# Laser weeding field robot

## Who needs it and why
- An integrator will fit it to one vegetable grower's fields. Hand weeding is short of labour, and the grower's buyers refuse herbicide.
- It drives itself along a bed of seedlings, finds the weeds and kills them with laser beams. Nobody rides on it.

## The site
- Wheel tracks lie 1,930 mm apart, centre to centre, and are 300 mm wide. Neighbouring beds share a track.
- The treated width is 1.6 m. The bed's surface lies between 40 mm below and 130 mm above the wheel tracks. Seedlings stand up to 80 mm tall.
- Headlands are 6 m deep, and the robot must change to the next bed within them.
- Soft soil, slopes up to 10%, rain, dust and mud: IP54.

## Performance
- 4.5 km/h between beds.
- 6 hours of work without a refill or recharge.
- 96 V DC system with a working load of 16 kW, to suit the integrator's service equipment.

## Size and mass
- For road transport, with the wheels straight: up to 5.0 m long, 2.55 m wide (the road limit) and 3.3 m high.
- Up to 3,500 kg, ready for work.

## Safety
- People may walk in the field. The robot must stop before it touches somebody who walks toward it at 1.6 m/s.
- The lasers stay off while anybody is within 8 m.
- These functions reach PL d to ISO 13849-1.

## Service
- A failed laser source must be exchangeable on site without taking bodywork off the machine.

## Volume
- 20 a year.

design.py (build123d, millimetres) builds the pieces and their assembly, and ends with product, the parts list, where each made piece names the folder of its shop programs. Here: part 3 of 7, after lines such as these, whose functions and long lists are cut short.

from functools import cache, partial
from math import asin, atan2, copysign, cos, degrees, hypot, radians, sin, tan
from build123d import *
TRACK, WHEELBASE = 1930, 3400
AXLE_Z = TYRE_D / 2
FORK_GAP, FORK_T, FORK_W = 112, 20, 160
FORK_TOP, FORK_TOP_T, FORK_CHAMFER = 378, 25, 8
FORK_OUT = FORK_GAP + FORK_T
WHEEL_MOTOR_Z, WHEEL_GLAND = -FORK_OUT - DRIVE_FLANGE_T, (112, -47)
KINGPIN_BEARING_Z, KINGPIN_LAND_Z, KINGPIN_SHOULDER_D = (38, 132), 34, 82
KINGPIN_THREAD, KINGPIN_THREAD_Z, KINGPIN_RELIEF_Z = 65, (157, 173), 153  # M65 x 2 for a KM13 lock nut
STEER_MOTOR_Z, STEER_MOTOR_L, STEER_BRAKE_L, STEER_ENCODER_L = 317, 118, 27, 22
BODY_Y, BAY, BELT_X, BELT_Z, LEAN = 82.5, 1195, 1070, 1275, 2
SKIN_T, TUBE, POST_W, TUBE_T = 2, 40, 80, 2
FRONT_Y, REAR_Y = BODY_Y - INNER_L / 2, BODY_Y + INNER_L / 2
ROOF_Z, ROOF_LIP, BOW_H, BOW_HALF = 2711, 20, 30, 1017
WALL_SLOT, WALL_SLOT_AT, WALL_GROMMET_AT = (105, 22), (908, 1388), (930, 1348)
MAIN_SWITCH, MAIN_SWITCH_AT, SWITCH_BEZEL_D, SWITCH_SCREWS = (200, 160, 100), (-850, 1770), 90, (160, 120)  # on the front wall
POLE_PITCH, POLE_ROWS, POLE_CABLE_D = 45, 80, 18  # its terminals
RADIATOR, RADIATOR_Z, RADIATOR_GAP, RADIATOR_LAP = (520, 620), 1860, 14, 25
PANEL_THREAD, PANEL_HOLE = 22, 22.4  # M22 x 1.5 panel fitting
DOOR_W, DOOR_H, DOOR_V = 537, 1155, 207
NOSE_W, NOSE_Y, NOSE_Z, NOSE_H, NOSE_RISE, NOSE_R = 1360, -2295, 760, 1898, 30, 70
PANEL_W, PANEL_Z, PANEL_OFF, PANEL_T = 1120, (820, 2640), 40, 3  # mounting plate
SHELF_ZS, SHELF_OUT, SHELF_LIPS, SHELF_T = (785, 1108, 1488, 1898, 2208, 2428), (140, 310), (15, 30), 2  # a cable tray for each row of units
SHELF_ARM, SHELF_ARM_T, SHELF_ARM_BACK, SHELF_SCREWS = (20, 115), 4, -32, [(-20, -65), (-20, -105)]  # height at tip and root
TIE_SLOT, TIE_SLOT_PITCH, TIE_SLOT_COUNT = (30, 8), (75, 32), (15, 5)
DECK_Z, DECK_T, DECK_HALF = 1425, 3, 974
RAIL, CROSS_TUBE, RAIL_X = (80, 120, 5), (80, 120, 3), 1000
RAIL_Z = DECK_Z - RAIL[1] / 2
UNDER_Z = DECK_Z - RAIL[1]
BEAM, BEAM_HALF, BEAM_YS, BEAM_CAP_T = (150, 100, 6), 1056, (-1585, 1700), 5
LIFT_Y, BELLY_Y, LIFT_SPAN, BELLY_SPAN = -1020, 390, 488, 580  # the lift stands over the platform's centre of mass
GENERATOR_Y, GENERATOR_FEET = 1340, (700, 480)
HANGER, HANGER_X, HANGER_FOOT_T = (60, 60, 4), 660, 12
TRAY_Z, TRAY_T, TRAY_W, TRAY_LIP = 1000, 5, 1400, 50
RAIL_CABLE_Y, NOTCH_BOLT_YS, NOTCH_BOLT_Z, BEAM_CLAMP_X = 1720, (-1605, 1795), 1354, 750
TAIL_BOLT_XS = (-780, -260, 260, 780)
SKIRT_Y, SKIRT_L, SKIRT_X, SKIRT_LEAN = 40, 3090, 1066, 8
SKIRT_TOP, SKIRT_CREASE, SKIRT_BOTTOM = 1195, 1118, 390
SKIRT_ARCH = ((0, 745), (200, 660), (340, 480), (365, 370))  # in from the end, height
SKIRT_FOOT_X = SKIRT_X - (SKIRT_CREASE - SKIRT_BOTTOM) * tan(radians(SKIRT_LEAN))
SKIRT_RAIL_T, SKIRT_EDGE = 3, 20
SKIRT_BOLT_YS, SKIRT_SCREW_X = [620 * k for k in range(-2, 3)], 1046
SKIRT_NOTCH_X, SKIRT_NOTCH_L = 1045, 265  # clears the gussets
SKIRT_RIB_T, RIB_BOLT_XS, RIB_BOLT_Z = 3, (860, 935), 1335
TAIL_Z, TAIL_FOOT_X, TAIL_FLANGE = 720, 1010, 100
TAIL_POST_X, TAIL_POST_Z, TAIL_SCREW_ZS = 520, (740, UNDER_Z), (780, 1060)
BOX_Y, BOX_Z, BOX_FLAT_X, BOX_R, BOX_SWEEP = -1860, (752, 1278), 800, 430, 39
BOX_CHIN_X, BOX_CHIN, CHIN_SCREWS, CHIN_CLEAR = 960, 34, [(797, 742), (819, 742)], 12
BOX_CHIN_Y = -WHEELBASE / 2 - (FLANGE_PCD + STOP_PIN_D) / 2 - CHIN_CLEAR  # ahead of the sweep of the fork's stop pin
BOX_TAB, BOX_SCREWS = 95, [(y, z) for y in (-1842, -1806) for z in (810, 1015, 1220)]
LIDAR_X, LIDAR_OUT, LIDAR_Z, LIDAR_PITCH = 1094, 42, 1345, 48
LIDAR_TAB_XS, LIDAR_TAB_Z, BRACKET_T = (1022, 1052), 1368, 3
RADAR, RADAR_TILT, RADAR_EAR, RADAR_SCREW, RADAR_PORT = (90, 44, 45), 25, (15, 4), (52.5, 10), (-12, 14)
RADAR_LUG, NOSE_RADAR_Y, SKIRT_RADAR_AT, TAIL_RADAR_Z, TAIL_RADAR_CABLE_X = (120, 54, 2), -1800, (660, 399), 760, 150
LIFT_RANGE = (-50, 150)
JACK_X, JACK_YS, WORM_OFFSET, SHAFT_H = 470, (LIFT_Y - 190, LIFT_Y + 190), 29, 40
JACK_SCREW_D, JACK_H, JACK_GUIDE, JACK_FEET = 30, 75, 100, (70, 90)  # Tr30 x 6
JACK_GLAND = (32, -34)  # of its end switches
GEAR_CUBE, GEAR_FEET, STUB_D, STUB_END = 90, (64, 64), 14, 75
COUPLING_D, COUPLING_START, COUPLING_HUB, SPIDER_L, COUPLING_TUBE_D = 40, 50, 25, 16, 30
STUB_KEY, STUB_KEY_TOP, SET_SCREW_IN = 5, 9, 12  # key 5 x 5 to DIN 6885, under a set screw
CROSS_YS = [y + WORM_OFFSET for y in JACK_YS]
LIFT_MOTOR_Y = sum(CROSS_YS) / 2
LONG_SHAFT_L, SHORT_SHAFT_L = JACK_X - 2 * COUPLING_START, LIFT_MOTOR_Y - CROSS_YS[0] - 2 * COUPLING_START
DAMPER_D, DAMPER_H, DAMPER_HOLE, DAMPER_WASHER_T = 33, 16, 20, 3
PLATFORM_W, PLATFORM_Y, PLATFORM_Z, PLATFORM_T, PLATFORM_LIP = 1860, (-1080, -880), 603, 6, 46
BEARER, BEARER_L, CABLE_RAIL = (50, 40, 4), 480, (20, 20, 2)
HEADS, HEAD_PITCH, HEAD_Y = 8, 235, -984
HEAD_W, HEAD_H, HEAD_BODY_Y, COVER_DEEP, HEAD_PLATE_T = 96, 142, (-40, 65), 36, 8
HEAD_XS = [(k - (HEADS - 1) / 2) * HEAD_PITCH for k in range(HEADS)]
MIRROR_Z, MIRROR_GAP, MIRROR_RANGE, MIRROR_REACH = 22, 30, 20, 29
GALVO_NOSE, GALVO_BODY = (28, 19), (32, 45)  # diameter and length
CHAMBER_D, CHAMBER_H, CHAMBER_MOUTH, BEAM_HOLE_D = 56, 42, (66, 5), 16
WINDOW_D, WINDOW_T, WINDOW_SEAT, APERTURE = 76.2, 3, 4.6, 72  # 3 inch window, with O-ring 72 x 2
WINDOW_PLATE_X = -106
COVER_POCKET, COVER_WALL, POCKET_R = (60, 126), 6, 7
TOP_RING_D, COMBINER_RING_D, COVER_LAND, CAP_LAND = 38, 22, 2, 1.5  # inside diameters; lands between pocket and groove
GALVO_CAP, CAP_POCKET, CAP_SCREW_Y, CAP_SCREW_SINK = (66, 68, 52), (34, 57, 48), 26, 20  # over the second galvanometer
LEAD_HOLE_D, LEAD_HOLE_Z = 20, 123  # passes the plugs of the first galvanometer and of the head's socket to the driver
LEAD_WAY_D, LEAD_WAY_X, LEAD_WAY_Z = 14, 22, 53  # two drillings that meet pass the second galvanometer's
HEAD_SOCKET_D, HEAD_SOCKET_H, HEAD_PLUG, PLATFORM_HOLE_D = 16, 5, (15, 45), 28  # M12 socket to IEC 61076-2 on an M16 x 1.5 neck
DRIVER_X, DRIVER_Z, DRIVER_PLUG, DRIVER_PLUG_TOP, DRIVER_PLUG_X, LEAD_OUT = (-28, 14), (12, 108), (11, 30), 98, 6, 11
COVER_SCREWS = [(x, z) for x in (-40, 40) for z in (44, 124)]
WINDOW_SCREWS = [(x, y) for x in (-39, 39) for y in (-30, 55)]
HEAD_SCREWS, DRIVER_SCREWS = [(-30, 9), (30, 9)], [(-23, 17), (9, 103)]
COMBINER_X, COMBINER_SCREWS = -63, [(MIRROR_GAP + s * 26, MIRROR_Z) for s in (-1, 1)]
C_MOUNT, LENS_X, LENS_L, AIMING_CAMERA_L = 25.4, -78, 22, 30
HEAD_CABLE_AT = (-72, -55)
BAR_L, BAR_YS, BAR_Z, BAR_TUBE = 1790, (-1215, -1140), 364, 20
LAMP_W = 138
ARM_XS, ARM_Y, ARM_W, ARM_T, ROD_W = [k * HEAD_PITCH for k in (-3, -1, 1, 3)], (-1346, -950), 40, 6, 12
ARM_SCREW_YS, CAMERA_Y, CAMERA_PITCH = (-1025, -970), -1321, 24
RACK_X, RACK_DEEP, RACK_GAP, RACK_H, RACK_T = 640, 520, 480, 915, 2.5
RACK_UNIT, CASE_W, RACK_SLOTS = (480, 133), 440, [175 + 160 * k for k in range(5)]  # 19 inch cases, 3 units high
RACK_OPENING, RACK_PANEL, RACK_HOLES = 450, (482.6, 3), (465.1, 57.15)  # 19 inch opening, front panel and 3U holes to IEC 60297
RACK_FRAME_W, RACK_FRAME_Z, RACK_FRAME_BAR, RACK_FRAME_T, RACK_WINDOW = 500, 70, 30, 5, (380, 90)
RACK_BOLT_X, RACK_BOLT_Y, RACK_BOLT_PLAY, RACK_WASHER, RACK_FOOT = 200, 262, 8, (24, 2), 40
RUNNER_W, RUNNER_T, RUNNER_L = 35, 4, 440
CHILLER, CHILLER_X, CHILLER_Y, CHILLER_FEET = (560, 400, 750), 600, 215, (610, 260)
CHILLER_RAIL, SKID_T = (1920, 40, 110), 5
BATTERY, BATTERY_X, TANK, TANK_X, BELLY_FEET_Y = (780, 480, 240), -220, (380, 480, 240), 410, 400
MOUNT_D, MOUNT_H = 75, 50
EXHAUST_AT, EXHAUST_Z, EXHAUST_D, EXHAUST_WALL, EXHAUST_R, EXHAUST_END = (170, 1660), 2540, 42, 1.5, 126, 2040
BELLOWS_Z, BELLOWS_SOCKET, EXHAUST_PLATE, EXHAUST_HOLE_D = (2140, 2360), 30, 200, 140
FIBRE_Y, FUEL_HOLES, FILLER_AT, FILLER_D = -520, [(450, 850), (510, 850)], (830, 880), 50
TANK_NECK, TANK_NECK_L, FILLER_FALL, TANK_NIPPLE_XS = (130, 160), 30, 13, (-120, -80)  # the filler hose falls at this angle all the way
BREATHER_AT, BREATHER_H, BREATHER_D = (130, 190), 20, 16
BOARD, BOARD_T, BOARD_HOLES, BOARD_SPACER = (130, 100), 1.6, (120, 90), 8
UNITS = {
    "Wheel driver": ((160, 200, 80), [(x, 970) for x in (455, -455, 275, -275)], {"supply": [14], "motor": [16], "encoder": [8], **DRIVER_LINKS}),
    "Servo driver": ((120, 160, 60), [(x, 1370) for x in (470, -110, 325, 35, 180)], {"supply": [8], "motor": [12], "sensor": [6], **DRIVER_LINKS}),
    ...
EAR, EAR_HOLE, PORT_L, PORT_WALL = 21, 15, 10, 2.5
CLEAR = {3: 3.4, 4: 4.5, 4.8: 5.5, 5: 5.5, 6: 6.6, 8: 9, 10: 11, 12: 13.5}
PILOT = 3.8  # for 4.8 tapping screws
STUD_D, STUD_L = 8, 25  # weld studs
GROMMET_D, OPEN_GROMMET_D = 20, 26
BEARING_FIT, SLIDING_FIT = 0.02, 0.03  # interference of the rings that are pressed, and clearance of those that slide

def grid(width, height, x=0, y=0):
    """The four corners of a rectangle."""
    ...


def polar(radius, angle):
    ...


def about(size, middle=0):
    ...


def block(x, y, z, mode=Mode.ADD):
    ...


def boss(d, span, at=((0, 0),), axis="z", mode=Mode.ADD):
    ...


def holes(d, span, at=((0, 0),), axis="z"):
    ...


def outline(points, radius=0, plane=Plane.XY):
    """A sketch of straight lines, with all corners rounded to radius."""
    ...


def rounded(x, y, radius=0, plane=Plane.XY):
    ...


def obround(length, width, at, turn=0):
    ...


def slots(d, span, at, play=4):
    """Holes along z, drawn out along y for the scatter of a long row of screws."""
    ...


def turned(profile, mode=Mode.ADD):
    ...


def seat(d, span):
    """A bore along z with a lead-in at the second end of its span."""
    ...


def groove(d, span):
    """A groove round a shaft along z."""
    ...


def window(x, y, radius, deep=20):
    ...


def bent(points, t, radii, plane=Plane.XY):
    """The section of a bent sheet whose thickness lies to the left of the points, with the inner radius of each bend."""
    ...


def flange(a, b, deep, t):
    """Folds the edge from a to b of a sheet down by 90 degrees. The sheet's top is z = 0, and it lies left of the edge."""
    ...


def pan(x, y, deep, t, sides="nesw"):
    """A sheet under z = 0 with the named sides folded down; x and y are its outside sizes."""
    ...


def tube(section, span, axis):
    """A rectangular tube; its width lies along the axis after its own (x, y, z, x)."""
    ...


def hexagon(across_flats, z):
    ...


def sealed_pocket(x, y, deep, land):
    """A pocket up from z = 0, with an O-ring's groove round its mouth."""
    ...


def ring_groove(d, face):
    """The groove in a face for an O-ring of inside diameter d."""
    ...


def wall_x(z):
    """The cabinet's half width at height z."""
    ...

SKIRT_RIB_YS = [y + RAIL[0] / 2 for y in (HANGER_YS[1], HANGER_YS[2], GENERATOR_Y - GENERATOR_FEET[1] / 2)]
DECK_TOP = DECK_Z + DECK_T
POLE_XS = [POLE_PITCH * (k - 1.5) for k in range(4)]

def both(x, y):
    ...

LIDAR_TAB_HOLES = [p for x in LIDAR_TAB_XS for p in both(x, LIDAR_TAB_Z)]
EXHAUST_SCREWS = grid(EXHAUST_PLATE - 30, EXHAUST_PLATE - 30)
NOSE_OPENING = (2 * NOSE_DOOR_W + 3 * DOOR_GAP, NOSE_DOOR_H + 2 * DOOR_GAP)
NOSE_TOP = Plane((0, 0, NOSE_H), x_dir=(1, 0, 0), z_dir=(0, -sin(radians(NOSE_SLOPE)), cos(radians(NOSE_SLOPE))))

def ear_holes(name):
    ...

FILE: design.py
@cache
def make_cable_tray():
    """y out from the mounting plate, z = 0 its top. The lips leave a driver's way to the screws of the units above and below.."""
    (back, front), (down, up), t = SHELF_OUT, SHELF_LIPS, SHELF_T
    section = [(front, up), (front, 0), (back, 0), (back, -down)]
    with BuildPart() as part:
        extrude(bent(section, t, [1.5 * t] * 2, Plane.YZ), PANEL_W / 2, both=True)
        with BuildSketch(), Locations((0, (back + front) / 2)), GridLocations(*TIE_SLOT_PITCH, *TIE_SLOT_COUNT):
            SlotOverall(*TIE_SLOT)
        extrude(amount=-t, mode=Mode.SUBTRACT)
    return part.part


@cache
def make_tray_arm():
    """x out from the mounting plate, y = 0 its straight edge.."""
    (near, far), (tip, root), back = SHELF_OUT, SHELF_ARM, SHELF_ARM_BACK
    with BuildPart() as part:
        extrude(outline([(back, 0), (far, 0), (far, -tip), (near, -tip), (0, -root), (back, -root)], 3), SHELF_ARM_T / 2, both=True)
        holes(CLEAR[5], about(SHELF_ARM_T), SHELF_SCREWS)
    return part.part


# ---------------------------------------------------------------- skirts, tail and corner boxes

SKIRT_EDGE_X = round(SKIRT_FOOT_X) - 6
SKIRT_EDGE_L = SKIRT_L - 2 * SKIRT_ARCH[-1][0]


@cache
def make_skirt_rail():
    section = [(SKIRT_X - 36, SKIRT_TOP), (SKIRT_X, SKIRT_TOP), (SKIRT_X, UNDER_Z), (RAIL_X - 20, UNDER_Z)]
    with BuildPart() as part:
        extrude(bent(section, SKIRT_RAIL_T, [SKIRT_RAIL_T] * 2, Plane.XZ), SKIRT_L / 2, both=True)
        for s in (-1, 1):
            block((0, SKIRT_NOTCH_X), (s * (SKIRT_L / 2 - SKIRT_NOTCH_L), s * SKIRT_L / 2), (UNDER_Z - SKIRT_RAIL_T, UNDER_Z), Mode.SUBTRACT)
        slots(CLEAR[8], (UNDER_Z - SKIRT_RAIL_T, UNDER_Z), [(RAIL_X, y) for y in SKIRT_BOLT_YS])
        holes(CLEAR[6], (SKIRT_TOP, SKIRT_TOP + SKIRT_RAIL_T), [(SKIRT_SCREW_X, y) for y in SKIRT_BOLT_YS])
    return part.part


@cache
def make_skirt():
    section = [(SKIRT_FOOT_X, SKIRT_BOTTOM), (SKIRT_X, SKIRT_CREASE), (SKIRT_X, SKIRT_TOP), (SKIRT_X - 36, SKIRT_TOP)]
    face = Plane((SKIRT_X, 0, SKIRT_CREASE), x_dir=(0, 1, 0), z_dir=(cos(radians(SKIRT_LEAN)), 0, -sin(radians(SKIRT_LEAN))))
    last = SKIRT_ARCH[-1][0]
    arch = [*SKIRT_ARCH[:-1], (last, SKIRT_BOTTOM + 20), SKIRT_ARCH[-1], (0, SKIRT_ARCH[-1][1])]
    with BuildPart() as part:
        extrude(bent(section, SKIN_T, [30, SKIN_T], Plane.XZ), SKIRT_L / 2, both=True)
        for s in (-1, 1):
            extrude(outline([(s * (SKIRT_L / 2 - y), z - SKIRT_CREASE) for y, z in arch], plane=face), 40, both=True, mode=Mode.SUBTRACT)
        slots(CLEAR[6], (SKIRT_TOP - SKIN_T, SKIRT_TOP), [(SKIRT_SCREW_X, y) for y in SKIRT_BOLT_YS])
    return part.part


@cache
def make_skirt_rib():
    """A gusset from the skirt up to a cross member, slim where the platform passes. x across the robot, y is the height.."""
    x = SKIRT_X - SKIN_T
    inside = lambda z: x - 0.05 - (SKIRT_CREASE - z) * tan(radians(SKIRT_LEAN))
    top, foot, back = SKIRT_TOP - SKIN_T, SKIRT_BOTTOM, SKIRT_EDGE_X - SKIRT_EDGE / 2
    inner, outer, head = RIB_BOLT_XS[0] - 20, RIB_BOLT_XS[1] + 15, RIB_BOLT_Z + 20
    skin = [(x - 44, top), (x - 4, top), (x, top - 4), (x, SKIRT_CREASE + 3), (inside(SKIRT_CREASE - 3), SKIRT_CREASE - 3), (inside(foot), foot)]
    notch = [(back, foot), (back, foot - SKIRT_EDGE + 3), (back - 10, foot - SKIRT_EDGE + 3), (back - 10, foot + 10)]
    arm = [(955, 560), (965, 900), (inner, 1290), (inner, head), (outer, head), (outer, 1250)]
    with BuildPart() as part:
        extrude(outline(skin + notch + arm), SKIRT_RIB_T)
        holes(CLEAR[8], (0, SKIRT_RIB_T), [(u, RIB_BOLT_Z) for u in RIB_BOLT_XS])
    return part.part


@cache
def make_skirt_edge():
    with BuildPart() as part:
        tube((SKIRT_EDGE, SKIRT_EDGE, TUBE_T), about(SKIRT_EDGE_L), "y")
    return part.part


RADAR_HOLES, TAIL_RADAR_CABLE = both(*RADAR_SCREW), (-TAIL_RADAR_CABLE_X, TAIL_RADAR_Z + RADAR_PORT[0])


@cache
def make_radar_lug():
    width, height, t = RADAR_LUG
    with BuildPart() as part:
        extrude(rounded(about(width), about(height), 3), -t)
        holes(PILOT, (-t, 0), RADAR_HOLES)
    return part.part

TAIL_SCREWS = [p for z in TAIL_SCREW_ZS for p in both(TAIL_POST_X, z)]


@cache
def make_tail_panel():
    top, knee = BELT_X - 2 * SKIN_T - 2, BELT_Z - 3
    side = [(TAIL_FOOT_X, TAIL_Z), (top, knee), (top, BELT_Z + 10), (wall_x(DECK_Z), DECK_Z)]
    with BuildPart() as part:
        extrude(outline([*side, *[(-x, y) for x, y in side[::-1]]]), -SKIN_T)
        flange(side[0], side[1], TAIL_FLANGE, SKIN_T)
        flange((-top, knee), (-TAIL_FOOT_X, TAIL_Z), TAIL_FLANGE, SKIN_T)
        holes(CLEAR[8], (-SKIN_T, 0), [(x, RAIL_Z) for x in TAIL_BOLT_XS])
        holes(GROMMET_D, (-SKIN_T, 0), [*both(*WALL_GROMMET_AT), TAIL_RADAR_CABLE])
        holes(PILOT, (-SKIN_T, 0), LIDAR_TAB_HOLES + [(x, TAIL_RADAR_Z + z) for x, z in RADAR_HOLES])
        holes(CLEAR[4.8], (-SKIN_T, 0), TAIL_SCREWS)
    return part.part


@cache
def make_tail_post():
    with BuildPart() as part:
        tube((TUBE, TUBE, TUBE_T), TAIL_POST_Z, "z")
        holes(PILOT, (0, TUBE), [(0, z) for z in TAIL_SCREW_ZS], "y")
    return part.part


BOX_H, BOX_X, BOX_FLOOR_Z = BOX_Z[1] - BOX_Z[0], NOSE_W / 2, BOX_Z[0] + SKIN_T
BOX_CENTRE = (BOX_FLAT_X, BOX_Y + BOX_R)


@cache
def make_corner_box():
    """The curved front. It is symmetric about z = 0, so that turned over it serves the other side."""
    with BuildPart() as part:
        extrude(bent([(BOX_X, BOX_Y + BOX_TAB), (BOX_X, BOX_Y), (BOX_FLAT_X, BOX_Y)], SKIN_T, [SKIN_T]), BOX_H / 2, both=True)
        revolve(rounded((BOX_Y, BOX_Y + SKIN_T), about(BOX_H), 0, Plane.YZ.offset(BOX_FLAT_X)), Axis((*BOX_CENTRE, 0), (0, 0, 1)), BOX_SWEEP)
        holes(PILOT, (BOX_X, BOX_X + SKIN_T), [(y, z - sum(BOX_Z) / 2) for y, z in BOX_SCREWS], "x")
    return part.part


def box_plan(back):
    """The room inside the curved front, as far back as y = back."""
    with BuildSketch() as sketch:
        with Locations(BOX_CENTRE):
            Circle(BOX_R - SKIN_T)
        add(rounded((BOX_X + SKIN_T, BOX_FLAT_X), (BOX_Y + SKIN_T, BOX_CENTRE[1])))
        x = BOX_X + SKIN_T
        add(outline([(x + 4, BOX_Y), (BELT_X - 4, BOX_Y), (BELT_X - 4, back), (x, back), (x, BOX_Y + 6)]), mode=Mode.INTERSECT)
    return sketch.sketch


@cache
def make_corner_box_lid():
    with BuildPart() as part:
        extrude(box_plan(FRONT_Y - 2 * SKIN_T - 1), SKIN_T / 2, both=True)
    return part.part


def box_floor(hand):
    y = BOX_CHIN_Y - 2 * SKIN_T
    with BuildPart() as part:
        extrude(box_plan(y), -SKIN_T)
        flange((BOX_CHIN_X, y), (BOX_X + SKIN_T, y), BOX_CHIN, SKIN_T)
        holes(PILOT, (y, BOX_CHIN_Y), [(x, z - BOX_FLOOR_Z) for x, z in CHIN_SCREWS], "y")
        if hand < 0:
            mirror(about=Plane.YZ, mode=Mode.REPLACE)
    return part.part


@cache
def make_right_box_floor():
    return box_floor(1)


@cache
def make_left_box_floor():
    return box_floor(-1)


def lidar_bracket(hand):
    """x across the robot, y up, z out from the end wall."""
    x0, x1 = LIDAR_TAB_XS[0] - 12, LIDAR_X + 36
    section = [(LIDAR_Z, LIDAR_OUT + 36), (LIDAR_Z, BRACKET_T), (LIDAR_TAB_Z + 12, BRACKET_T)]
    with BuildPart() as part:
        extrude(bent(section[::-1], BRACKET_T, [BRACKET_T], Plane.YZ.offset(x0)), x1 - x0)
        holes(CLEAR[4.8], (0, BRACKET_T), [(x, LIDAR_TAB_Z) for x in LIDAR_TAB_XS])
        holes(CLEAR[4], (LIDAR_Z - BRACKET_T, LIDAR_Z), [(x, LIDAR_OUT) for x in about(LIDAR_PITCH, LIDAR_X)], "y")
        if hand < 0:
            mirror(about=Plane.YZ, mode=Mode.REPLACE)
    return part.part


@cache
def make_right_lidar_bracket():
    return lidar_bracket(1)


@cache
def make_left_lidar_bracket():
    return lidar_bracket(-1)


# ---------------------------------------------------------------- outside fittings (z out of the panel that they stand on)


def panel_neck(length=14):
    boss(PANEL_THREAD, (-length, 0))


@cache
def make_lidar():
    with BuildPart() as part:
        extrude(rounded(about(65), about(65), 8), 30)
        chamfer(part.edges().group_by(Axis.Z)[-1], 6)
        boss(46, (30, 36))
        with Locations((0, 0, 38)):
            Sphere(22)
        holes(4, (0, 10), [(x, 0) for x in about(LIDAR_PITCH)])
    return part.part


@cache
def make_dome_camera():
    with BuildPart() as part:
        turned([(0, 0), (114, 0), (114, 22), (108, 40), (96, 54), (82, 60), (0, 60)])
        with Locations((0, 0, 48)):
            Sphere(41, mode=Mode.SUBTRACT)
        panel_neck()
    return part.part


@cache
def make_dome_eye():
    with BuildPart() as part:
        with Locations((0, 0, 48)):
            Sphere(41)
        holes(24, (84, 90))
    return part.part


@cache
def make_rod_antenna():
    with BuildPart() as part:
        turned([(0, 0), (60, 0), (60, 5), (40, 9), (30, 30), (26, 68, 5), (0, 68)])
        panel_neck()
        for d, span in ((20, (0, 40)), (32, (40, 115)), (22, (115, 282)), (30, (282, 304))):
            boss(d, span, [(0, 52)], "y")
    return part.part


@cache
def make_satellite_antenna():
    """Drawn in one with its magnetic foot, to which the 5/8-11 survey thread holds it"""
    with BuildPart() as part:
        turned([(0, 0), (84, 0), (84, 10), (60, 18), (20, 22), (20, 100), (44, 104), (70, 120), (150, 134), (152, 142), (130, 154), (80, 163), (0, 166)])
        boss(13, (88, 124), [(38, 0)])
    return part.part


@cache
def make_side_sensor():
    with BuildPart() as part:
        turned([(0, 0), (28, 0), (28, 16, 2), (0, 16)])
        panel_neck()
    return part.part


@cache
def make_stop_button():
    with BuildPart() as part:
        turned([(0, 0), (60, 0), (60, 2), (30, 2), (30, 20), (40, 22), (40, 32, 4), (0, 32)])
        panel_neck(40)
    return part.part


@cache
def make_reset_switch():
    with BuildPart() as part:
        turned([(0, 0), (30, 0), (30, 14, 2), (0, 14)])
        block(about(2), about(22), (14, 38))  # key
        panel_neck(40)
    return part.part


@cache
def make_emission_lamp():
    with BuildPart() as part:
        turned([(0, 0), (50, 0), (50, 12), (46, 12), (44, 50, 10), (0, 50)])
        panel_neck(40)
    return part.part


@cache
def make_main_switch():
    """Its case lies behind the wall, with the terminals on the back: from battery and generator below, to the bus above."""
    width, height, deep = MAIN_SWITCH
    with BuildPart() as part:
        extrude(rounded(about(width), about(height), 6), -deep)
        boss(SWITCH_BEZEL_D, (0, 14))
        extrude(rounded(about(16), about(SWITCH_BEZEL_D - 6), 6, Plane.XY.offset(14)), 30)
        holes(9, about(16), [(28, 30)], "x")  # for a padlock
        boss(POLE_CABLE_D + 2 * PORT_WALL, (-deep - PORT_L, -deep), [(x, y) for x in POLE_XS for y in about(POLE_ROWS)])
        holes(6, (-14, 0), grid(*SWITCH_SCREWS))
    return part.part


@cache
def make_radar():
    """y is up; its face looks down by the tilt."""
    (width, height, deep), (ear, t) = RADAR, RADAR_EAR
    side = [(-height / 2, 0), (height / 2, 0), (height / 2, deep), (-height / 2, deep - height * tan(radians(RADAR_TILT)))]
    with BuildPart() as part:
        extrude(outline(side, plane=Plane.YZ), width / 2, both=True)
        extrude(rounded(about(width + 2 * ear), about(height), 4), t)
        boss(12, about(width + 2 * PORT_L), [RADAR_PORT], "x")
        holes(CLEAR[4.8], (0, t), RADAR_HOLES)
    return part.part


@cache
def make_grommet(hole=GROMMET_D, bore=7.2):
    """Its retaining lip, and the membrane that closes on a thinner cable, are left undrawn"""
    with BuildPart() as part:
        turned([(bore, 3), (hole + 6, 3, 1), (hole + 6, 0), (hole, 0), (hole, -7), (bore, -7)])
    return part.part


# ---------------------------------------------------------------- platform lift (z up from the tray)

JACK_AT = [(x, y) for y in JACK_YS for x in about(2 * JACK_X)]
JACK_HOLES = grid(*JACK_FEET, 0, 10)
GEAR_AT = [(0, CROSS_YS[0]), (0, CROSS_YS[1]), (0, LIFT_MOTOR_Y)]
LIFT_FEET = [(x + u, y + v) for x, y in JACK_AT for u, v in JACK_HOLES] + [p for at in GEAR_AT for p in grid(*GEAR_FEET, *at)]
BELLY_FEET = grid(BATTERY[0] - 80, BELLY_FEET_Y, BATTERY_X, BELLY_Y) + grid(TANK[0] - 80, BELLY_FEET_Y, TANK_X, BELLY_Y)
BEARER_Z = PLATFORM_Z + PLATFORM_LIP + BEARER[1] / 2
DAMPER_HALF = BEARER[1] / 2 + DAMPER_H
JACK_FOOT_Z = BEARER_Z + DAMPER_HALF - TRAY_Z


def tray(middle, span, feet):
    pan(about(TRAY_W), about(span + 120, middle), TRAY_LIP, TRAY_T, "ns")
    holes(CLEAR[12], (-TRAY_T, 0), grid(2 * HANGER_X, span, 0, middle))
    holes(CLEAR[8], (-TRAY_T, 0), feet)


@cache
def make_lift_tray():
    with BuildPart() as part:
        tray(LIFT_Y, LIFT_SPAN, LIFT_FEET)
        holes(52, (-TRAY_T, 0), JACK_AT)
        for s in (-1, 1):
            window(about(280, s * 240), about(240, LIFT_MOTOR_Y), 30)
    return part.part


@cache
def make_belly_tray():
    with BuildPart() as part:
        tray(BELLY_Y, BELLY_SPAN, BELLY_FEET)
        window(about(BATTERY[0] - 180, BATTERY_X), about(320, BELLY_Y), 30)
    return part.part


def drive_stub(axis, sides, d=20):
    """A shaft's journal with its 14 mm ends, each drawn in one with its key"""
    half = GEAR_CUBE / 2
    boss(d, (-half if -1 in sides else 16, half), axis=axis)
    for s in sides:
        boss(STUB_D - 0.03, (s * half, s * STUB_END), axis=axis)
        key = [(s * (COUPLING_START + 2), s * (STUB_END - 3)), about(STUB_KEY)]
        block(*(key if axis == "x" else key[::-1]), (STUB_KEY_TOP - STUB_KEY, STUB_KEY_TOP))


@cache
def make_jack_housing():
    with BuildPart() as part:
        extrude(rounded(about(GEAR_CUBE), (-48, 68), 8), JACK_H)
        boss(50, (-JACK_GUIDE, 0))
        boss(12, (JACK_H, JACK_H + PORT_L), both(*JACK_GLAND))
        holes(JACK_SCREW_D + 0.1, (-JACK_GUIDE, JACK_H))
        holes(20.1, about(GEAR_CUBE), [(WORM_OFFSET, SHAFT_H)], "x")
        holes(27, about(40.2), [(WORM_OFFSET, SHAFT_H)], "x")
        holes(8, (0, 18), JACK_HOLES)
    return part.part


@cache
def make_jack_worm():
    with BuildPart() as part:
        drive_stub("x", (-1, 1))
        boss(26, about(40), axis="x")
    return part.part


@cache
def make_jack_screw():
    low, high = -JACK_GUIDE - LIFT_RANGE[1], JACK_H - LIFT_RANGE[0]
    with BuildPart() as part:
        turned([(0, JACK_FOOT_Z), (44, JACK_FOOT_Z), (44, low), (JACK_SCREW_D, low), (JACK_SCREW_D, high), (44, high), (44, high + 10), (0, high + 10)])
        holes(10, (JACK_FOOT_Z, JACK_FOOT_Z + 24))
    return part.part


def gear_cube():
    extrude(rounded(about(GEAR_CUBE), about(GEAR_CUBE), 6), 2 * SHAFT_H)
    holes(8, (0, 18), grid(*GEAR_FEET))


@cache
def make_bevel_housing():
    with BuildPart() as part:
        gear_cube()
        holes(20.1, about(GEAR_CUBE), [(0, SHAFT_H)], "x")
        holes(64, (-20.1, -7.9), [(0, SHAFT_H)], "x")
        holes(20.1, (20, GEAR_CUBE), [(0, SHAFT_H)], "y")
        holes(31, (15.9, 30.1), [(0, SHAFT_H)], "y")
    return part.part


@cache
def make_bevel_output():
    with BuildPart() as part:
        drive_stub("x", (-1, 1))
        revolve(outline([(-8, 0), (-8, 15.6), (-15, 29.6), (-20, 29.6), (-20, 0)]), Axis.X)  # the crown wheel's pitch cone
    return part.part


@cache
def make_bevel_input():
    with BuildPart() as part:
        drive_stub("y", (1,))
        block(about(30), (0, 30), about(30), Mode.SUBTRACT)
        revolve(outline([(0, 16), (8, 16), (15, 30), (0, 30)]), Axis.Y)  # the pinion's pitch cone
    return part.part


@cache
def make_lift_motor():
    """A servo with brake and encoder on a right-angle gearhead with two shaft ends."""
    with BuildPart() as part:
        gear_cube()
        extrude(rounded(about(78), about(78, SHAFT_H + 2), 10, Plane.YZ.offset(GEAR_CUBE / 2)), 150)
        boss(68, (190, 225), [(0, SHAFT_H + 2)], "x")
        block((160, 190), about(30), (2 * SHAFT_H, 2 * SHAFT_H + 18))
        holes(20.1, about(GEAR_CUBE), [(0, SHAFT_H)], "y")
        holes(41, about(40.2), [(0, SHAFT_H)], "y")
    return part.part


@cache
def make_lift_motor_shaft():
    with BuildPart() as part:
        drive_stub("y", (-1, 1))
        boss(40, about(40), axis="y")
    return part.part


def set_screw_places(length):
    return [(0, SET_SCREW_IN), (0, length - SET_SCREW_IN)]


def coupling_shaft(length):
    """Keyed hubs, elastomer spiders and the spacer between them are drawn in one, without the jaws"""
    joint = COUPLING_HUB + SPIDER_L
    with BuildPart() as part:
        boss(COUPLING_TUBE_D, (0, length))
        for end, s in ((0, 1), (length, -1)):
            boss(COUPLING_D, (end, end + s * min(joint + COUPLING_HUB, length / 2)))
            groove(COUPLING_D - 2, (end + s * COUPLING_HUB, end + s * joint))
            seat(STUB_D, (end + s * (COUPLING_HUB + 3), end))
            block(about(STUB_KEY + SLIDING_FIT), (0, STUB_KEY_TOP + 0.3), (end, end + s * COUPLING_HUB), Mode.SUBTRACT)
        holes(5, (0, COUPLING_D), set_screw_places(length), "y")
    return part.part


@cache
def make_long_lift_shaft():
    return coupling_shaft(LONG_SHAFT_L)


@cache
def make_short_lift_shaft():
    return coupling_shaft(SHORT_SHAFT_L)


@cache
def make_generator_mount():
    """A stud above z = 0 and a tapped hole in the far end."""
    d, height, thread = MOUNT_D, MOUNT_H, 12
    with BuildPart() as part:
        turned([(0, 0), (d, 0), (d, -3), (d - 8, -height / 2), (d, 3 - height), (d, -height), (0, -height)])
        boss(thread, (0, 18))
        holes(thread, (-height, 18 - height))
    return part.part


ARM_SCREWS = [(x, y) for x in ARM_XS for y in ARM_SCREW_YS]


@cache
def make_platform():
    """A channel straight over the heads."""
    y0, y1 = PLATFORM_Y
    span = (0, PLATFORM_T)
    at_heads = lambda points: [(hx + u, HEAD_Y + v) for hx in HEAD_XS for u, v in points]
    with BuildPart() as part:
        section = [(y0, PLATFORM_LIP), (y0, 0), (y1, 0), (y1, PLATFORM_LIP)]
        extrude(bent(section, PLATFORM_T, [1.5 * PLATFORM_T] * 2, Plane.YZ), PLATFORM_W / 2, both=True)
        holes(CLEAR[8], span, at_heads(HEAD_SCREWS))
        holes(PLATFORM_HOLE_D, span, at_heads([(COMBINER_X, MIRROR_GAP), (0, MIRROR_GAP)]))
        holes(OPEN_GROMMET_D, span, at_heads([HEAD_CABLE_AT]))
        holes(CLEAR[6], span, ARM_SCREWS)
    return part.part


@cache
def make_bearer():
    """Lies across the channel's lips, and reaches a jack at each end."""
    with BuildPart() as part:
        tube((BEARER[1], BEARER[0], BEARER[2]), about(BEARER_L), "y")
        holes(DAMPER_HOLE, about(BEARER[1]), [(0, y - LIFT_Y) for y in JACK_YS])
    return part.part


@cache
def make_cable_rail():
    """Lies on the bearers' front ends. Every cable of the platform is tied to it, so that no plug feels the lift."""
    with BuildPart() as part:
        tube(CABLE_RAIL, about(PLATFORM_W), "x")
    return part.part


@cache
def make_damper():
    """Half of a mount, with its steel sleeve. The bearer lies between two halves, so the rubber is only ever pressed."""
    with BuildPart() as part:
        turned([(10.4, 0), (14, 0), (14, BEARER[1] / 2 - 8), (DAMPER_HOLE, BEARER[1] / 2 - 6), (DAMPER_HOLE, BEARER[1] / 2), (DAMPER_D, BEARER[1] / 2),
                (DAMPER_D, DAMPER_HALF, 2), (10.4, DAMPER_HALF)])
    return part.part


# ---------------------------------------------------------------- laser head

HEAD_HALF, COVER_Y = HEAD_W / 2, HEAD_BODY_Y[0] - COVER_DEEP
GALVO_SEAT_Z = MIRROR_Z + MIRROR_REACH + GALVO_NOSE[1]
GALVO_GRIP, CAP_SCREWS = MIRROR_REACH + GALVO_NOSE[1] / 2, both(CAP_SCREW_Y, GALVO_CAP[1] / 2)
COVER_MOUTH = (about(COVER_POCKET[0]), about(COVER_POCKET[1], HEAD_H / 2))
CAP_MOUTH = (about(CAP_POCKET[0]), about(CAP_POCKET[1], GALVO_CAP[1] / 2))


@cache
def make_head_body():
    front, first = HEAD_BODY_Y[0], [(0, MIRROR_GAP)]
    with BuildPart() as part:
        block(about(HEAD_W), HEAD_BODY_Y, (0, HEAD_H))
        holes(CHAMBER_D, (0, CHAMBER_H))
        holes(CHAMBER_MOUTH[0], (0, CHAMBER_MOUTH[1]))
        holes(GALVO_BODY[0] + 1, (GALVO_SEAT_Z, HEAD_H), first)
        holes(GALVO_NOSE[0], (CHAMBER_H - 2, GALVO_SEAT_Z), first)
        holes(24, (MIRROR_Z - 16, CHAMBER_H), first)
        holes(GALVO_NOSE[0], (20, HEAD_HALF), [(0, MIRROR_Z)], "x")
        holes(BEAM_HOLE_D, (-HEAD_HALF, 0), [(MIRROR_GAP, MIRROR_Z)], "x")
        holes(LEAD_HOLE_D, (front, MIRROR_GAP), [(0, LEAD_HOLE_Z)], "y")
        holes(LEAD_WAY_D, (LEAD_WAY_X - LEAD_WAY_D / 2 - 1, HEAD_HALF), [(0, LEAD_WAY_Z)], "x")
        holes(LEAD_WAY_D, (front, LEAD_WAY_D / 2 + 1), [(LEAD_WAY_X, LEAD_WAY_Z)], "y")
        ring_groove(TOP_RING_D, Plane((0, MIRROR_GAP, HEAD_H)))
        ring_groove(COMBINER_RING_D, Plane((-HEAD_HALF, MIRROR_GAP, MIRROR_Z), z_dir=(-1, 0, 0)))
        holes(4, (HEAD_HALF - 10, HEAD_HALF), CAP_SCREWS, "x")
        holes(5, (0, HEAD_HALF), [(MIRROR_GAP, MIRROR_Z + GALVO_GRIP)], "x")
        holes(5, (front, 0), [(GALVO_GRIP, MIRROR_Z)], "y")
        holes(8, (HEAD_H - 20, HEAD_H), HEAD_SCREWS)
        holes(4, (0, 12), WINDOW_SCREWS)
        holes(4, (front, front + 12), COVER_SCREWS + DRIVER_SCREWS, "y")
        holes(4, (-HEAD_HALF, 10 - HEAD_HALF), COMBINER_SCREWS, "x")
    return part.part


@cache
def make_head_cover():
    """x across, y up, z forward from the body's face."""
    with BuildPart() as part:
        block(about(HEAD_W), (0, HEAD_H), (0, COVER_DEEP))
        chamfer(part.edges().group_by(Axis.Z)[-1], 2)
        sealed_pocket(*COVER_MOUTH, COVER_DEEP - COVER_WALL, COVER_LAND)
        holes(CLEAR[4], (0, COVER_DEEP), COVER_SCREWS)
        holes(8, (COVER_DEEP - 4.5, COVER_DEEP), COVER_SCREWS)
    return part.part


@cache
def make_galvo_cap():
    """Shuts the second galvanometer and its lead in. x along the robot, y up, z out from the body's side.."""
    width, height, deep = GALVO_CAP
    with BuildPart() as part:
        block(about(width), (0, height), (0, deep))
        chamfer(part.edges().group_by(Axis.Z)[-1], 1)
        sealed_pocket(*CAP_MOUTH, CAP_POCKET[2], CAP_LAND)
        holes(CLEAR[4], (0, deep), CAP_SCREWS)
        holes(8, (deep - CAP_SCREW_SINK, deep), CAP_SCREWS)
    return part.part


@cache
def make_head_top_plate():
    with BuildPart() as part:
        extrude(rounded(about(HEAD_W), (COVER_Y, HEAD_BODY_Y[1]), 3), HEAD_PLATE_T)
        holes(CLEAR[8], (0, HEAD_PLATE_T), HEAD_SCREWS)
        holes(HEAD_SOCKET_D, (0, HEAD_PLATE_T), [(0, MIRROR_GAP)])
    return part.part


@cache
def make_head_socket():
    """Its sealing ring lies under the hexagon, and is left undrawn"""
    with BuildPart() as part:
        boss(HEAD_SOCKET_D, (-HEAD_PLATE_T, 0))
        extrude(hexagon(19, 0), HEAD_SOCKET_H)
        boss(12, (HEAD_SOCKET_H, HEAD_SOCKET_H + 10))
    return part.part


@cache
def make_head_plug():
    d, length = HEAD_PLUG
    with BuildPart() as part:
        turned([(12, 0), (d, 0), (d, length - 12), (10, length), (0, length), (0, 12), (12, 12)])
    return part.part


@cache
def make_window_plate():
    with BuildPart() as part:
        block((WINDOW_PLATE_X, HEAD_HALF), (COVER_Y, HEAD_BODY_Y[1]), (-HEAD_PLATE_T, 0))
        holes(APERTURE, (-HEAD_PLATE_T, 0))
        holes(WINDOW_D + 0.4, (-WINDOW_SEAT, 0))
        holes(CLEAR[4], (-HEAD_PLATE_T, 0), WINDOW_SCREWS)
    return part.part


@cache
def make_window():
    with BuildPart() as part:
        boss(WINDOW_D, (0, WINDOW_T))
    return part.part


@cache
def make_galvo():
    """z runs from the mirror's middle along the shaft."""
    (nose_d, nose_l), (body_d, body_l) = GALVO_NOSE, GALVO_BODY
    a = MIRROR_REACH
    b, c = a + nose_l, a + nose_l + body_l
    with BuildPart() as part:
        turned([(5.05, a), (nose_d - 0.03, a, 1), (nose_d - 0.03, b), (body_d, b), (body_d, c, 1), (0, c), (0, c - 10), (5.05, c - 10), (5.05, c - 17.9),
                (11, c - 17.9), (11, a + 7.9), (5.05, a + 7.9)])
    return part.part


def galvo_mirror(width, length):
    end = MIRROR_REACH + GALVO_NOSE[1] + GALVO_BODY[1]
    with BuildPart() as part:
        boss(5, (length / 2 - 2, end - 12))
        boss(10, (MIRROR_REACH + 8, end - 18))
        extrude(rounded(about(width), about(length), 5, Plane.XZ), 1, both=True)
    return part.part


@cache
def make_first_mirror():
    return galvo_mirror(18, 20)


@cache
def make_second_mirror():
    return galvo_mirror(20, 36)


@cache
def make_beam_combiner():
    """Fibre collimator and 630 mm lens over a dichroic cube, which has a threaded port for the aiming camera's lens."""
    beam = [(MIRROR_GAP, MIRROR_Z)]
    with BuildPart() as part:
        block((LENS_X, -HEAD_HALF), about(40, MIRROR_GAP), about(40, MIRROR_Z))
        block((-HEAD_HALF - 5, -HEAD_HALF), about(64, MIRROR_GAP), about(40, MIRROR_Z))
        boss(24, (MIRROR_Z + 20, 170), [(COMBINER_X, MIRROR_GAP)])
        boss(14, (170, 200), [(COMBINER_X, MIRROR_GAP)])
        holes(14, (MIRROR_Z, 160), [(COMBINER_X, MIRROR_GAP)])
        holes(BEAM_HOLE_D, (LENS_X, -HEAD_HALF), beam, "x")
        holes(C_MOUNT, (LENS_X, LENS_X + 6), beam, "x")
        holes(CLEAR[4], (-HEAD_HALF - 5, -HEAD_HALF), COMBINER_SCREWS, "x")
    return part.part


@cache
def make_aiming_lens():
    """25 mm focal length, focused on the soil 580 mm away by both mirrors: 0.13 mm of soil to a pixel."""
    with BuildPart() as part:
        turned([(0, -2), (14, -2), (14, -4), (C_MOUNT, -4), (C_MOUNT, 0), (29, 0), (29, LENS_L), (C_MOUNT, LENS_L), (C_MOUNT, LENS_L + 4), (0, LENS_L + 4)])
    return part.part


@cache
def make_aiming_camera():
    with BuildPart() as part:
        extrude(rounded(about(29), about(29), 3), AIMING_CAMERA_L)
        holes(C_MOUNT, (0, 6))
    return part.part


@cache
def make_galvo_driver():
    """Its three sockets are drawn in one with their latching plugs, which go in before the cover goes on"""
    width, length = DRIVER_PLUG
    height = (4, 2 * LEAD_OUT - 4)
    with BuildPart() as part:
        extrude(rounded(DRIVER_X, DRIVER_Z, 4), 4)
        block((DRIVER_X[0] + 2, DRIVER_X[1] - 2), (23, 44), (4, 14))
        block((DRIVER_X[0] + 2, DRIVER_X[0] + 2 + length), about(width, LEAD_WAY_Z), height)
        for x in about(2 * DRIVER_PLUG_X):
            block(about(width, x), (DRIVER_PLUG_TOP - length, DRIVER_PLUG_TOP), height)
        holes(CLEAR[4], (0, 4), DRIVER_SCREWS)
    return part.part


# ---------------------------------------------------------------- lamp bar

BAR_TOP = BAR_Z + BAR_TUBE
BAR_GAP = BAR_YS[1] - BAR_YS[0]


@cache
def make_lamp_bar_tube():
    with BuildPart() as part:
        tube((BAR_TUBE, BAR_TUBE, TUBE_T), about(BAR_L), "x")
        holes(CLEAR[5], (0, BAR_TUBE / 2), [(x, 0) for x in HEAD_XS])
        holes(10, (-BAR_TUBE / 2, 0), [(x, 0) for x in HEAD_XS])  # lets the screw's head through
    return part.part


@cache
def make_lamp_bar_rod():
    with BuildPart() as part:
        block(about(ROD_W), about(ROD_W), (BAR_TOP, PLATFORM_Z - ARM_T))
    return part.part


@cache
def make_camera_arm():
    with BuildPart() as part:
        extrude(rounded(about(ARM_W), ARM_Y, 6), -ARM_T)
        holes(6, (-ARM_T, 0), [(0, y) for y in ARM_SCREW_YS])
        holes(CLEAR[5], (-ARM_T, 0), [(0, y) for y in about(CAMERA_PITCH, CAMERA_Y)])
    return part.part


@cache
def make_lamp():
    half, deep = LAMP_W / 2, BAR_GAP + BAR_TUBE
    yoke = [(half - 4, 13), (half - 20, 44), (20 - half, 44), (4 - half, 13)]
    with BuildPart() as part:
        extrude(rounded(about(LAMP_W), about(deep), 5), 14)
        block(about(LAMP_W - 16), about(BAR_GAP - BAR_TUBE - 8), (-6, 0))  # lens
        extrude(bent(yoke, 7, [2, 2], Plane.XZ.offset(deep / 2 - 22)), 20)
        holes(5, (0, 12), [(0, y) for y in about(BAR_GAP)])
    return part.part


@cache
def make_leading_camera():
    with BuildPart() as part:
        extrude(rounded(about(34), about(40), 4), -52)
        boss(28, (-76, -52))
        holes(5, (-10, 0), [(0, y) for y in about(CAMERA_PITCH)])
    return part.part


# ---------------------------------------------------------------- equipment


@cache
def make_rack_side():
    """x along the cases, y outward, z up from the deck."""
    section = [(RACK_FOOT, RACK_H), (0, RACK_H), (0, 0), (RACK_FOOT, 0)]
    with BuildPart() as part:
        extrude(bent(section, RACK_T, [RACK_T] * 2, Plane.YZ), RACK_DEEP / 2, both=True)
        for z in RACK_SLOTS:
            extrude(rounded(about(RACK_WINDOW[0]), about(RACK_WINDOW[1], z), 20, Plane.XZ), -RACK_T, mode=Mode.SUBTRACT)
        slots(CLEAR[10], (0, RACK_T), both(RACK_BOLT_X, RACK_BOLT_Y - RACK_GAP / 2), RACK_BOLT_PLAY)
    return part.part


RACK_FRAME_HOLES = [p for z in RACK_SLOTS for p in grid(*RACK_HOLES, 0, z)]


@cache
def make_rack_frame():
    """Both mounting rails of a rack's front or back, cut in one, so that welding doesn't move them. x across the cases, y up from the deck."""
    with BuildPart() as part:
        extrude(rounded(about(RACK_FRAME_W), (RACK_FRAME_Z, RACK_H), 5), RACK_FRAME_T)
        window(about(RACK_OPENING), (RACK_FRAME_Z + RACK_FRAME_BAR, RACK_H - RACK_FRAME_BAR), 2)
        holes(6, (0, RACK_FRAME_T), RACK_FRAME_HOLES)
    return part.part


@cache
def make_rack_runner():
    with BuildPart() as part:
        block(about(RUNNER_L), about(RUNNER_W), about(RUNNER_T))
    return part.part


RACK_FACE, INTERLOCK_YS, RUN_INPUT_YS = RACK_DEEP / 2 + RACK_FRAME_T, (-110, -85), (-60, 60)


def rack_case():
    """The front panel looks toward +x."""
    (deep, height), front = RACK_UNIT, RACK_FACE + RACK_PANEL[1]
    block((-deep / 2, RACK_FACE), about(CASE_W), about(height))
    block((RACK_FACE, front), about(RACK_PANEL[0]), about(height))
    holes(7, (RACK_FACE, front), grid(*RACK_HOLES), "x")
    for s in (-1, 1):
        block((front, front + 30), about(10, s * 200), about(100))
        block((front, front + 20), about(10, s * 200), about(80), Mode.SUBTRACT)


@cache
def make_laser_source():
    back = -RACK_UNIT[0] / 2
    with BuildPart() as part:
        rack_case()
        boss(20, (back - 30, back), [(-150, 0)], "x")  # fibre
        boss(18, (back - 24, back), [(100, 0), (160, 0)], "x")  # 10 mm coolant couplings
        block((back - 16, back), about(50), about(30))  # supply and trigger
        boss(12, (back - 16, back), [(y, 0) for y in INTERLOCK_YS], "x")
    return part.part


@cache
def make_laser_converter():
    back = -RACK_UNIT[0] / 2
    with BuildPart() as part:
        rack_case()
        block((back - 16, back), about(160), about(30))
        holes(100, (RACK_FACE - 7, RACK_FACE + RACK_PANEL[1]), [(-100, 0), (100, 0)], "x")
    return part.part


@cache
def make_chiller():
    """It draws air at its front, behind a door's fans. Its skids are forked at the back, and bolted down in front."""
    deep, width, height = CHILLER
    back, front = about(CHILLER_FEET[0])
    with BuildPart() as part:
        extrude(rounded(about(deep), about(width), 15, Plane.XY.offset(SKID_T)), height - SKID_T)
        holes(340, (deep / 2 - 20, deep / 2), [(0, 540)], "x")
        boss(110, (deep / 2 - 20, deep / 2 - 4), [(0, 540)], "x")
        boss(60, (height, height + 16), [(150, 0)])  # filler
        boss(18, (-deep / 2 - 24, -deep / 2), [(-40, 420), (40, 420)], "x")
        block((-deep / 2 - 16, -deep / 2), about(50), about(30, 120))  # supply and flow switch
        boss(12, (-deep / 2 - 16, -deep / 2), [(y, 120) for y in RUN_INPUT_YS], "x")
        for y in about(CHILLER_FEET[1]):
            block((back - 15, front + 15), about(CHILLER_RAIL[1], y), (0, SKID_T))
            extrude(obround(51, 11, (back - 20, y)), SKID_T, mode=Mode.SUBTRACT)
            holes(CLEAR[8], (0, SKID_T), [(front, y)])
    return part.part

@cache
def make_battery():
    with BuildPart() as part:
        extrude(rounded(about(BATTERY[0]), about(BATTERY[1]), 12), BATTERY[2])
        extrude(rounded(about(BATTERY[0] + 10), about(BATTERY[1] + 10), 16, Plane.XY.offset(BATTERY[2] - 24)), 6)
        boss(30, (-BATTERY[1] / 2 - 30, 0), [(190, 170), (250, 170)], "y")
        boss(14, (-BATTERY[1] / 2 - 30, 0), [(130, 170)], "y")  # BMS
        holes(8, (0, 18), grid(BATTERY[0] - 80, BELLY_FEET_Y))
    return part.part


NECK_ROOT = Plane((TANK_NECK[0], TANK[1] / 2, TANK_NECK[1]), z_dir=(0, *polar(1, FILLER_FALL)))


@cache
def make_fuel_tank():
    with BuildPart() as part:
        extrude(rounded(about(TANK[0]), about(TANK[1]), 25), TANK[2])
        with BuildSketch(NECK_ROOT):
            Circle(38 / 2)
        extrude(amount=TANK_NECK_L, both=True)
        boss(22, (TANK[2], TANK[2] + BREATHER_H + 11), [BREATHER_AT])  # the breather's elbow
        boss(BREATHER_D, (BREATHER_AT[0], BREATHER_AT[0] + TANK_NECK_L), [(BREATHER_AT[1], TANK[2] + BREATHER_H)], "x")
        boss(14, (TANK[1] / 2, TANK[1] / 2 + 25), [(x, 40) for x in TANK_NIPPLE_XS], "y")  # feed and return
        holes(8, (0, 18), grid(TANK[0] - 80, BELLY_FEET_Y))
    return part.part


@cache
def make_deck_filler():
    with BuildPart() as part:
        turned([(0, 18), (60, 18, 3), (60, 4), (84, 4), (84, 0), (FILLER_D, 0), (FILLER_D, -16), (38, -16), (38, -44), (0, -44)])
    return part.part


@cache
def make_tank_vent():
    """It opens well above the filler's mouth."""
    with BuildPart() as part:
        turned([(0, 0), (28, 0), (28, 4), (20, 4), (20, 70), (28, 70), (28, 90, 4), (0, 90)])
        panel_neck()
        boss(BREATHER_D, (-44, 0))
    return part.part


@cache
def make_earth_stud():
    with BuildPart() as part:
        turned([(0, -DECK_T), (STUD_D, -DECK_T), (STUD_D, 0), (19, 0), (19, 3), (STUD_D, 3), (STUD_D, 20, 1), (0, 20)])
        extrude(hexagon(13, 6), 6.5)
    return part.part


PAD_TOP = DECK_TOP + HANGER_FOOT_T
GENERATOR_Z = PAD_TOP + MOUNT_H


RADIATOR_Y = REAR_Y - RADIATOR_GAP


@cache
def make_generator():
    """Diesel engine, alternator and lagged silencer on a skid. Its fan pushes the bay's air out through the radiator, at the rear."""
    stub, silencer_z, face = [(EXHAUST_AT[0], EXHAUST_AT[1] - GENERATOR_Y)], 560, RADIATOR_Y - GENERATOR_Y
    stub_top = BELLOWS_Z[0] + BELLOWS_SOCKET - GENERATOR_Z
    with BuildPart() as part:
        for y in about(GENERATOR_FEET[1]):
            block(about(GENERATOR_FEET[0] + 80), about(80, y), (0, 10))
            block(about(GENERATOR_FEET[0] - 80), about(80, y), (10, 70))
        for x in about(440):
            block(about(60, x), (-450, face), (10, 60))
        extrude(rounded(about(340), (-60, 490), 30, Plane.XY.offset(70)), 360)  # crankcase and block
        extrude(rounded(about(220), (-30, 460), 25, Plane.XY.offset(430)), 150)  # head
        boss(400, (-140, -60), [(0, 270)], "y")
        boss(340, (-540, -140), [(0, 238)], "y")  # alternator
        block(about(260), (-500, -250), (380, 520))  # rectifier, controller and terminals
        block(about(RADIATOR[0]), (face - 80, face), about(RADIATOR[1], RADIATOR_Z - GENERATOR_Z))
        boss(170, (40, 440), [(stub[0][0], silencer_z)], "y")
        boss(130, (-100, 200), [(-170, silencer_z)], "y")  # air cleaner
        boss(EXHAUST_D, (silencer_z, stub_top), stub)
        holes(EXHAUST_D - 4, (silencer_z, stub_top), stub)
        holes(CLEAR[12], (0, 10), grid(*GENERATOR_FEET))
    return part.part


EXHAUST_START = BELLOWS_Z[1] - BELLOWS_SOCKET
EXHAUST_RISE, EXHAUST_RUN = EXHAUST_Z - EXHAUST_R - EXHAUST_START, EXHAUST_END - EXHAUST_AT[1] - EXHAUST_R


@cache
def make_exhaust_pipe():
    """It leaves the rear wall level, above a person's reach."""
    with BuildPart() as part:
        with BuildLine(Plane.YZ) as path:
            Line((0, 0), (0, EXHAUST_RISE))
            arc = JernArc((0, EXHAUST_RISE), (0, 1), EXHAUST_R, -90)
            PolarLine(arc @ 1, EXHAUST_RUN, 0)
        with BuildSketch():
            Circle(EXHAUST_D / 2)
            Circle(EXHAUST_D / 2 - EXHAUST_WALL, mode=Mode.SUBTRACT)
        sweep(path=path.line)
    return part.part


@cache
def make_exhaust_plate():
    """Carries the pipe, and keeps its heat 50 mm from the wall's paint."""
    with BuildPart() as part:
        extrude(rounded(about(EXHAUST_PLATE), about(EXHAUST_PLATE), 10), SKIN_T)
        holes(EXHAUST_D + 0.2, (0, SKIN_T))
        holes(PILOT, (0, SKIN_T), EXHAUST_SCREWS)
    return part.part


@cache
def make_exhaust_bellows():
    """Lets the engine rock on its mounts."""
    low, high = BELLOWS_Z
    folds = [(EXHAUST_D + (18 if k % 2 else 6), z) for k, z in enumerate(range(low + BELLOWS_SOCKET, high - BELLOWS_SOCKET + 1, 10))]
    with BuildPart() as part:
        turned([(0, low), (EXHAUST_D + 6, low), *folds, (EXHAUST_D + 6, high), (0, high)])
        for z in (low + BELLOWS_SOCKET / 2, high - BELLOWS_SOCKET / 2):  # the clips' screws
            block((EXHAUST_D / 2 - 4, EXHAUST_D / 2 + 14), about(30), about(16, z))
        holes(EXHAUST_D, BELLOWS_Z)
    return part.part


@cache
def ports(name):
    """The terminals under a unit, one for each cable: (kind, number) gives its place across and out, and the cable's diameter."""
    (width, _, deep), _, kinds = UNITS[name]
    rows, found = [[]], {}
    taken = lambda row: sum(d + 2 * PORT_WALL for _, d in row)
    for terminal in [((kind, k), d) for kind, sizes in kinds.items() for k, d in enumerate(sizes)]:
        if taken([*rows[-1], terminal]) + 4 * (len(rows[-1]) + 2) > width:
            rows.append([])
        rows[-1].append(terminal)
    for j, row in enumerate(rows):
        gap = min(23, (width - taken(row)) / (len(row) + 1))
        start = -(taken(row) + gap * (len(row) - 1)) / 2
        for k, (key, d) in enumerate(row):
            found[key] = (round(start + taken(row[:k]) + gap * k + d / 2 + PORT_WALL), round(deep * (j + 1) / (len(rows) + 1)), d)
    return found


@cache
def panel_unit(name):
    """A cased unit for the mounting plate, with ears, and its terminals on the underside."""
    width, height, deep = UNITS[name][0]
    with BuildPart() as part:
        extrude(rounded(about(width), about(height), 4), deep)
        for x, _ in ear_holes(name)[::2]:
            extrude(rounded(about(30, x), about(height + 2 * EAR), 3), 3)
        holes(CLEAR[4], (0, 3), ear_holes(name))
        for x, out, d in ports(name).values():
            boss(d + 2 * PORT_WALL, (-height / 2 - PORT_L, 0), [(x, out)], "y")
        if "driver" in name or "computer" in name or "converter" in name:
            with Locations((0, 0, deep)), GridLocations(16, 0, width // 16 - 1, 1):
                Box(9, height, 24, mode=Mode.SUBTRACT)
        if "cooler" in name:
            holes(120, (deep - 15, deep), both(80, 0))
    return part.part


@cache
def make_strobe_board():
    """The parts and plugs that stand on it are left undrawn"""
    with BuildPart() as part:
        extrude(rounded(about(BOARD[0]), about(BOARD[1]), 3), BOARD_T)
        holes(3.2, (0, BOARD_T), grid(*BOARD_HOLES))
    return part.part


# ---------------------------------------------------------------- places


def facing(origin, out, across):
    return Plane(origin, x_dir=across, z_dir=out).location


X, Y, Z = Vector(1, 0, 0), Vector(0, 1, 0), Vector(0, 0, 1)
FLIP, UPRIGHT, HALF_TURN = Rot(180, 0, 0), Rot(-90, 0, 0), Rot(0, 0, 180)
SIDES = [Location(), HALF_TURN]
TURNS = [Pos(0, BODY_Y) * side * Pos(0, -BODY_Y) for side in SIDES]

# Legs: front right, front left, rear right, rear left; +x is outboard in each
LEGS = [Pos(s * TRACK / 2, e * WHEELBASE / 2, AXLE_Z) * side for e in (-1, 1) for s, side in zip((1, -1), SIDES)]
AXLES = [leg * facing((0, 0, 0), X, Y) for leg in LEGS]
COLUMNS = [leg * Pos(0, 0, FORK_TOP) for leg in LEGS]
WHEEL_MOTORS = [axle * Pos(0, 0, WHEEL_MOTOR_Z) for axle in AXLES]
STEER_MOTORS = [column * Pos(0, 0, STEER_MOTOR_Z) for column in COLUMNS]
KINGPIN_BEARINGS = [column * at for column in COLUMNS for at in (Pos(0, 0, KINGPIN_BEARING_Z[0]), Pos(0, 0, KINGPIN_THREAD_Z[0]) * FLIP)]

# Cable clamps, with y along the cables. In front the cables leave the fork at its rear edge, clear of the corner box at full lock.
BEAM_CLAMPS = [facing((s * BEAM_CLAMP_X, y, UNDER_Z - BEAM[1]), -Z, -s * X) for y in BEAM_YS for s in (1, -1)]
LEG_CLAMPS = [leg * facing((-FORK_OUT, y, z), -X, Y) * Rot(0, 0, turn) for leg, (y, z, turn) in zip(LEGS, [(42, 212, 45), (-42, 212, -45), *[(0, 280, 0)] * 2])]
TOP_CLAMPS = [column * facing((-70, s * FORK_W / 2, 5), s * Y, X) for s, column in zip((1, -1), COLUMNS)]
CLAMPS = BEAM_CLAMPS + LEG_CLAMPS + TOP_CLAMPS

WALLS = [turn * facing((BELT_X, BODY_Y, BELT_Z), (cos(radians(LEAN)), 0, sin(radians(LEAN))), Y) for turn in TURNS]
SIDE_PANELS = [WALLS[0], WALLS[1] * Pos(0, 0, -SKIN_T) * Rot(0, 180, 0)]
FRONT, REAR = (turn * facing((0, FRONT_Y, 0), -Y, X) for turn in TURNS)
FRONT_FACE, REAR_FACE = (end * Pos(0, 0, SKIN_T) for end in (FRONT, REAR))
NOSE, NOSE_FACE = Pos(0, NOSE_Y, NOSE_Z), facing((0, NOSE_Y, 0), -Y, X)
NOSE_ROOF = NOSE * NOSE_TOP.location
PANEL = FRONT * Pos(0, 0, 2 * SKIN_T + PANEL_OFF)
ROOFS = [Pos(0, BODY_Y, ROOF_Z + SKIN_T) * side for side in SIDES]
SKIRTS = [Pos(0, SKIRT_Y) * side for side in SIDES]
RIB_BUSHES = [facing((s * x, y, RIB_BOLT_Z), Y, X) for s in (1, -1) for y in SKIRT_RIB_YS for x in RIB_BOLT_XS]
BOXES = [Location(), Rot(0, 180, 0)]

# Pairs of doors: forward, middle and rear bay, right before left; then the nose
PAIRS = [wall * Pos(s * bay * BAY, DOOR_V + DOOR_H / 2) for bay in (-1, 0, 1) for s, wall in zip((1, -1), WALLS)]
NOSE_PAIR = NOSE_FACE * Pos(0, NOSE_Z + NOSE_OPENING[1] / 2)
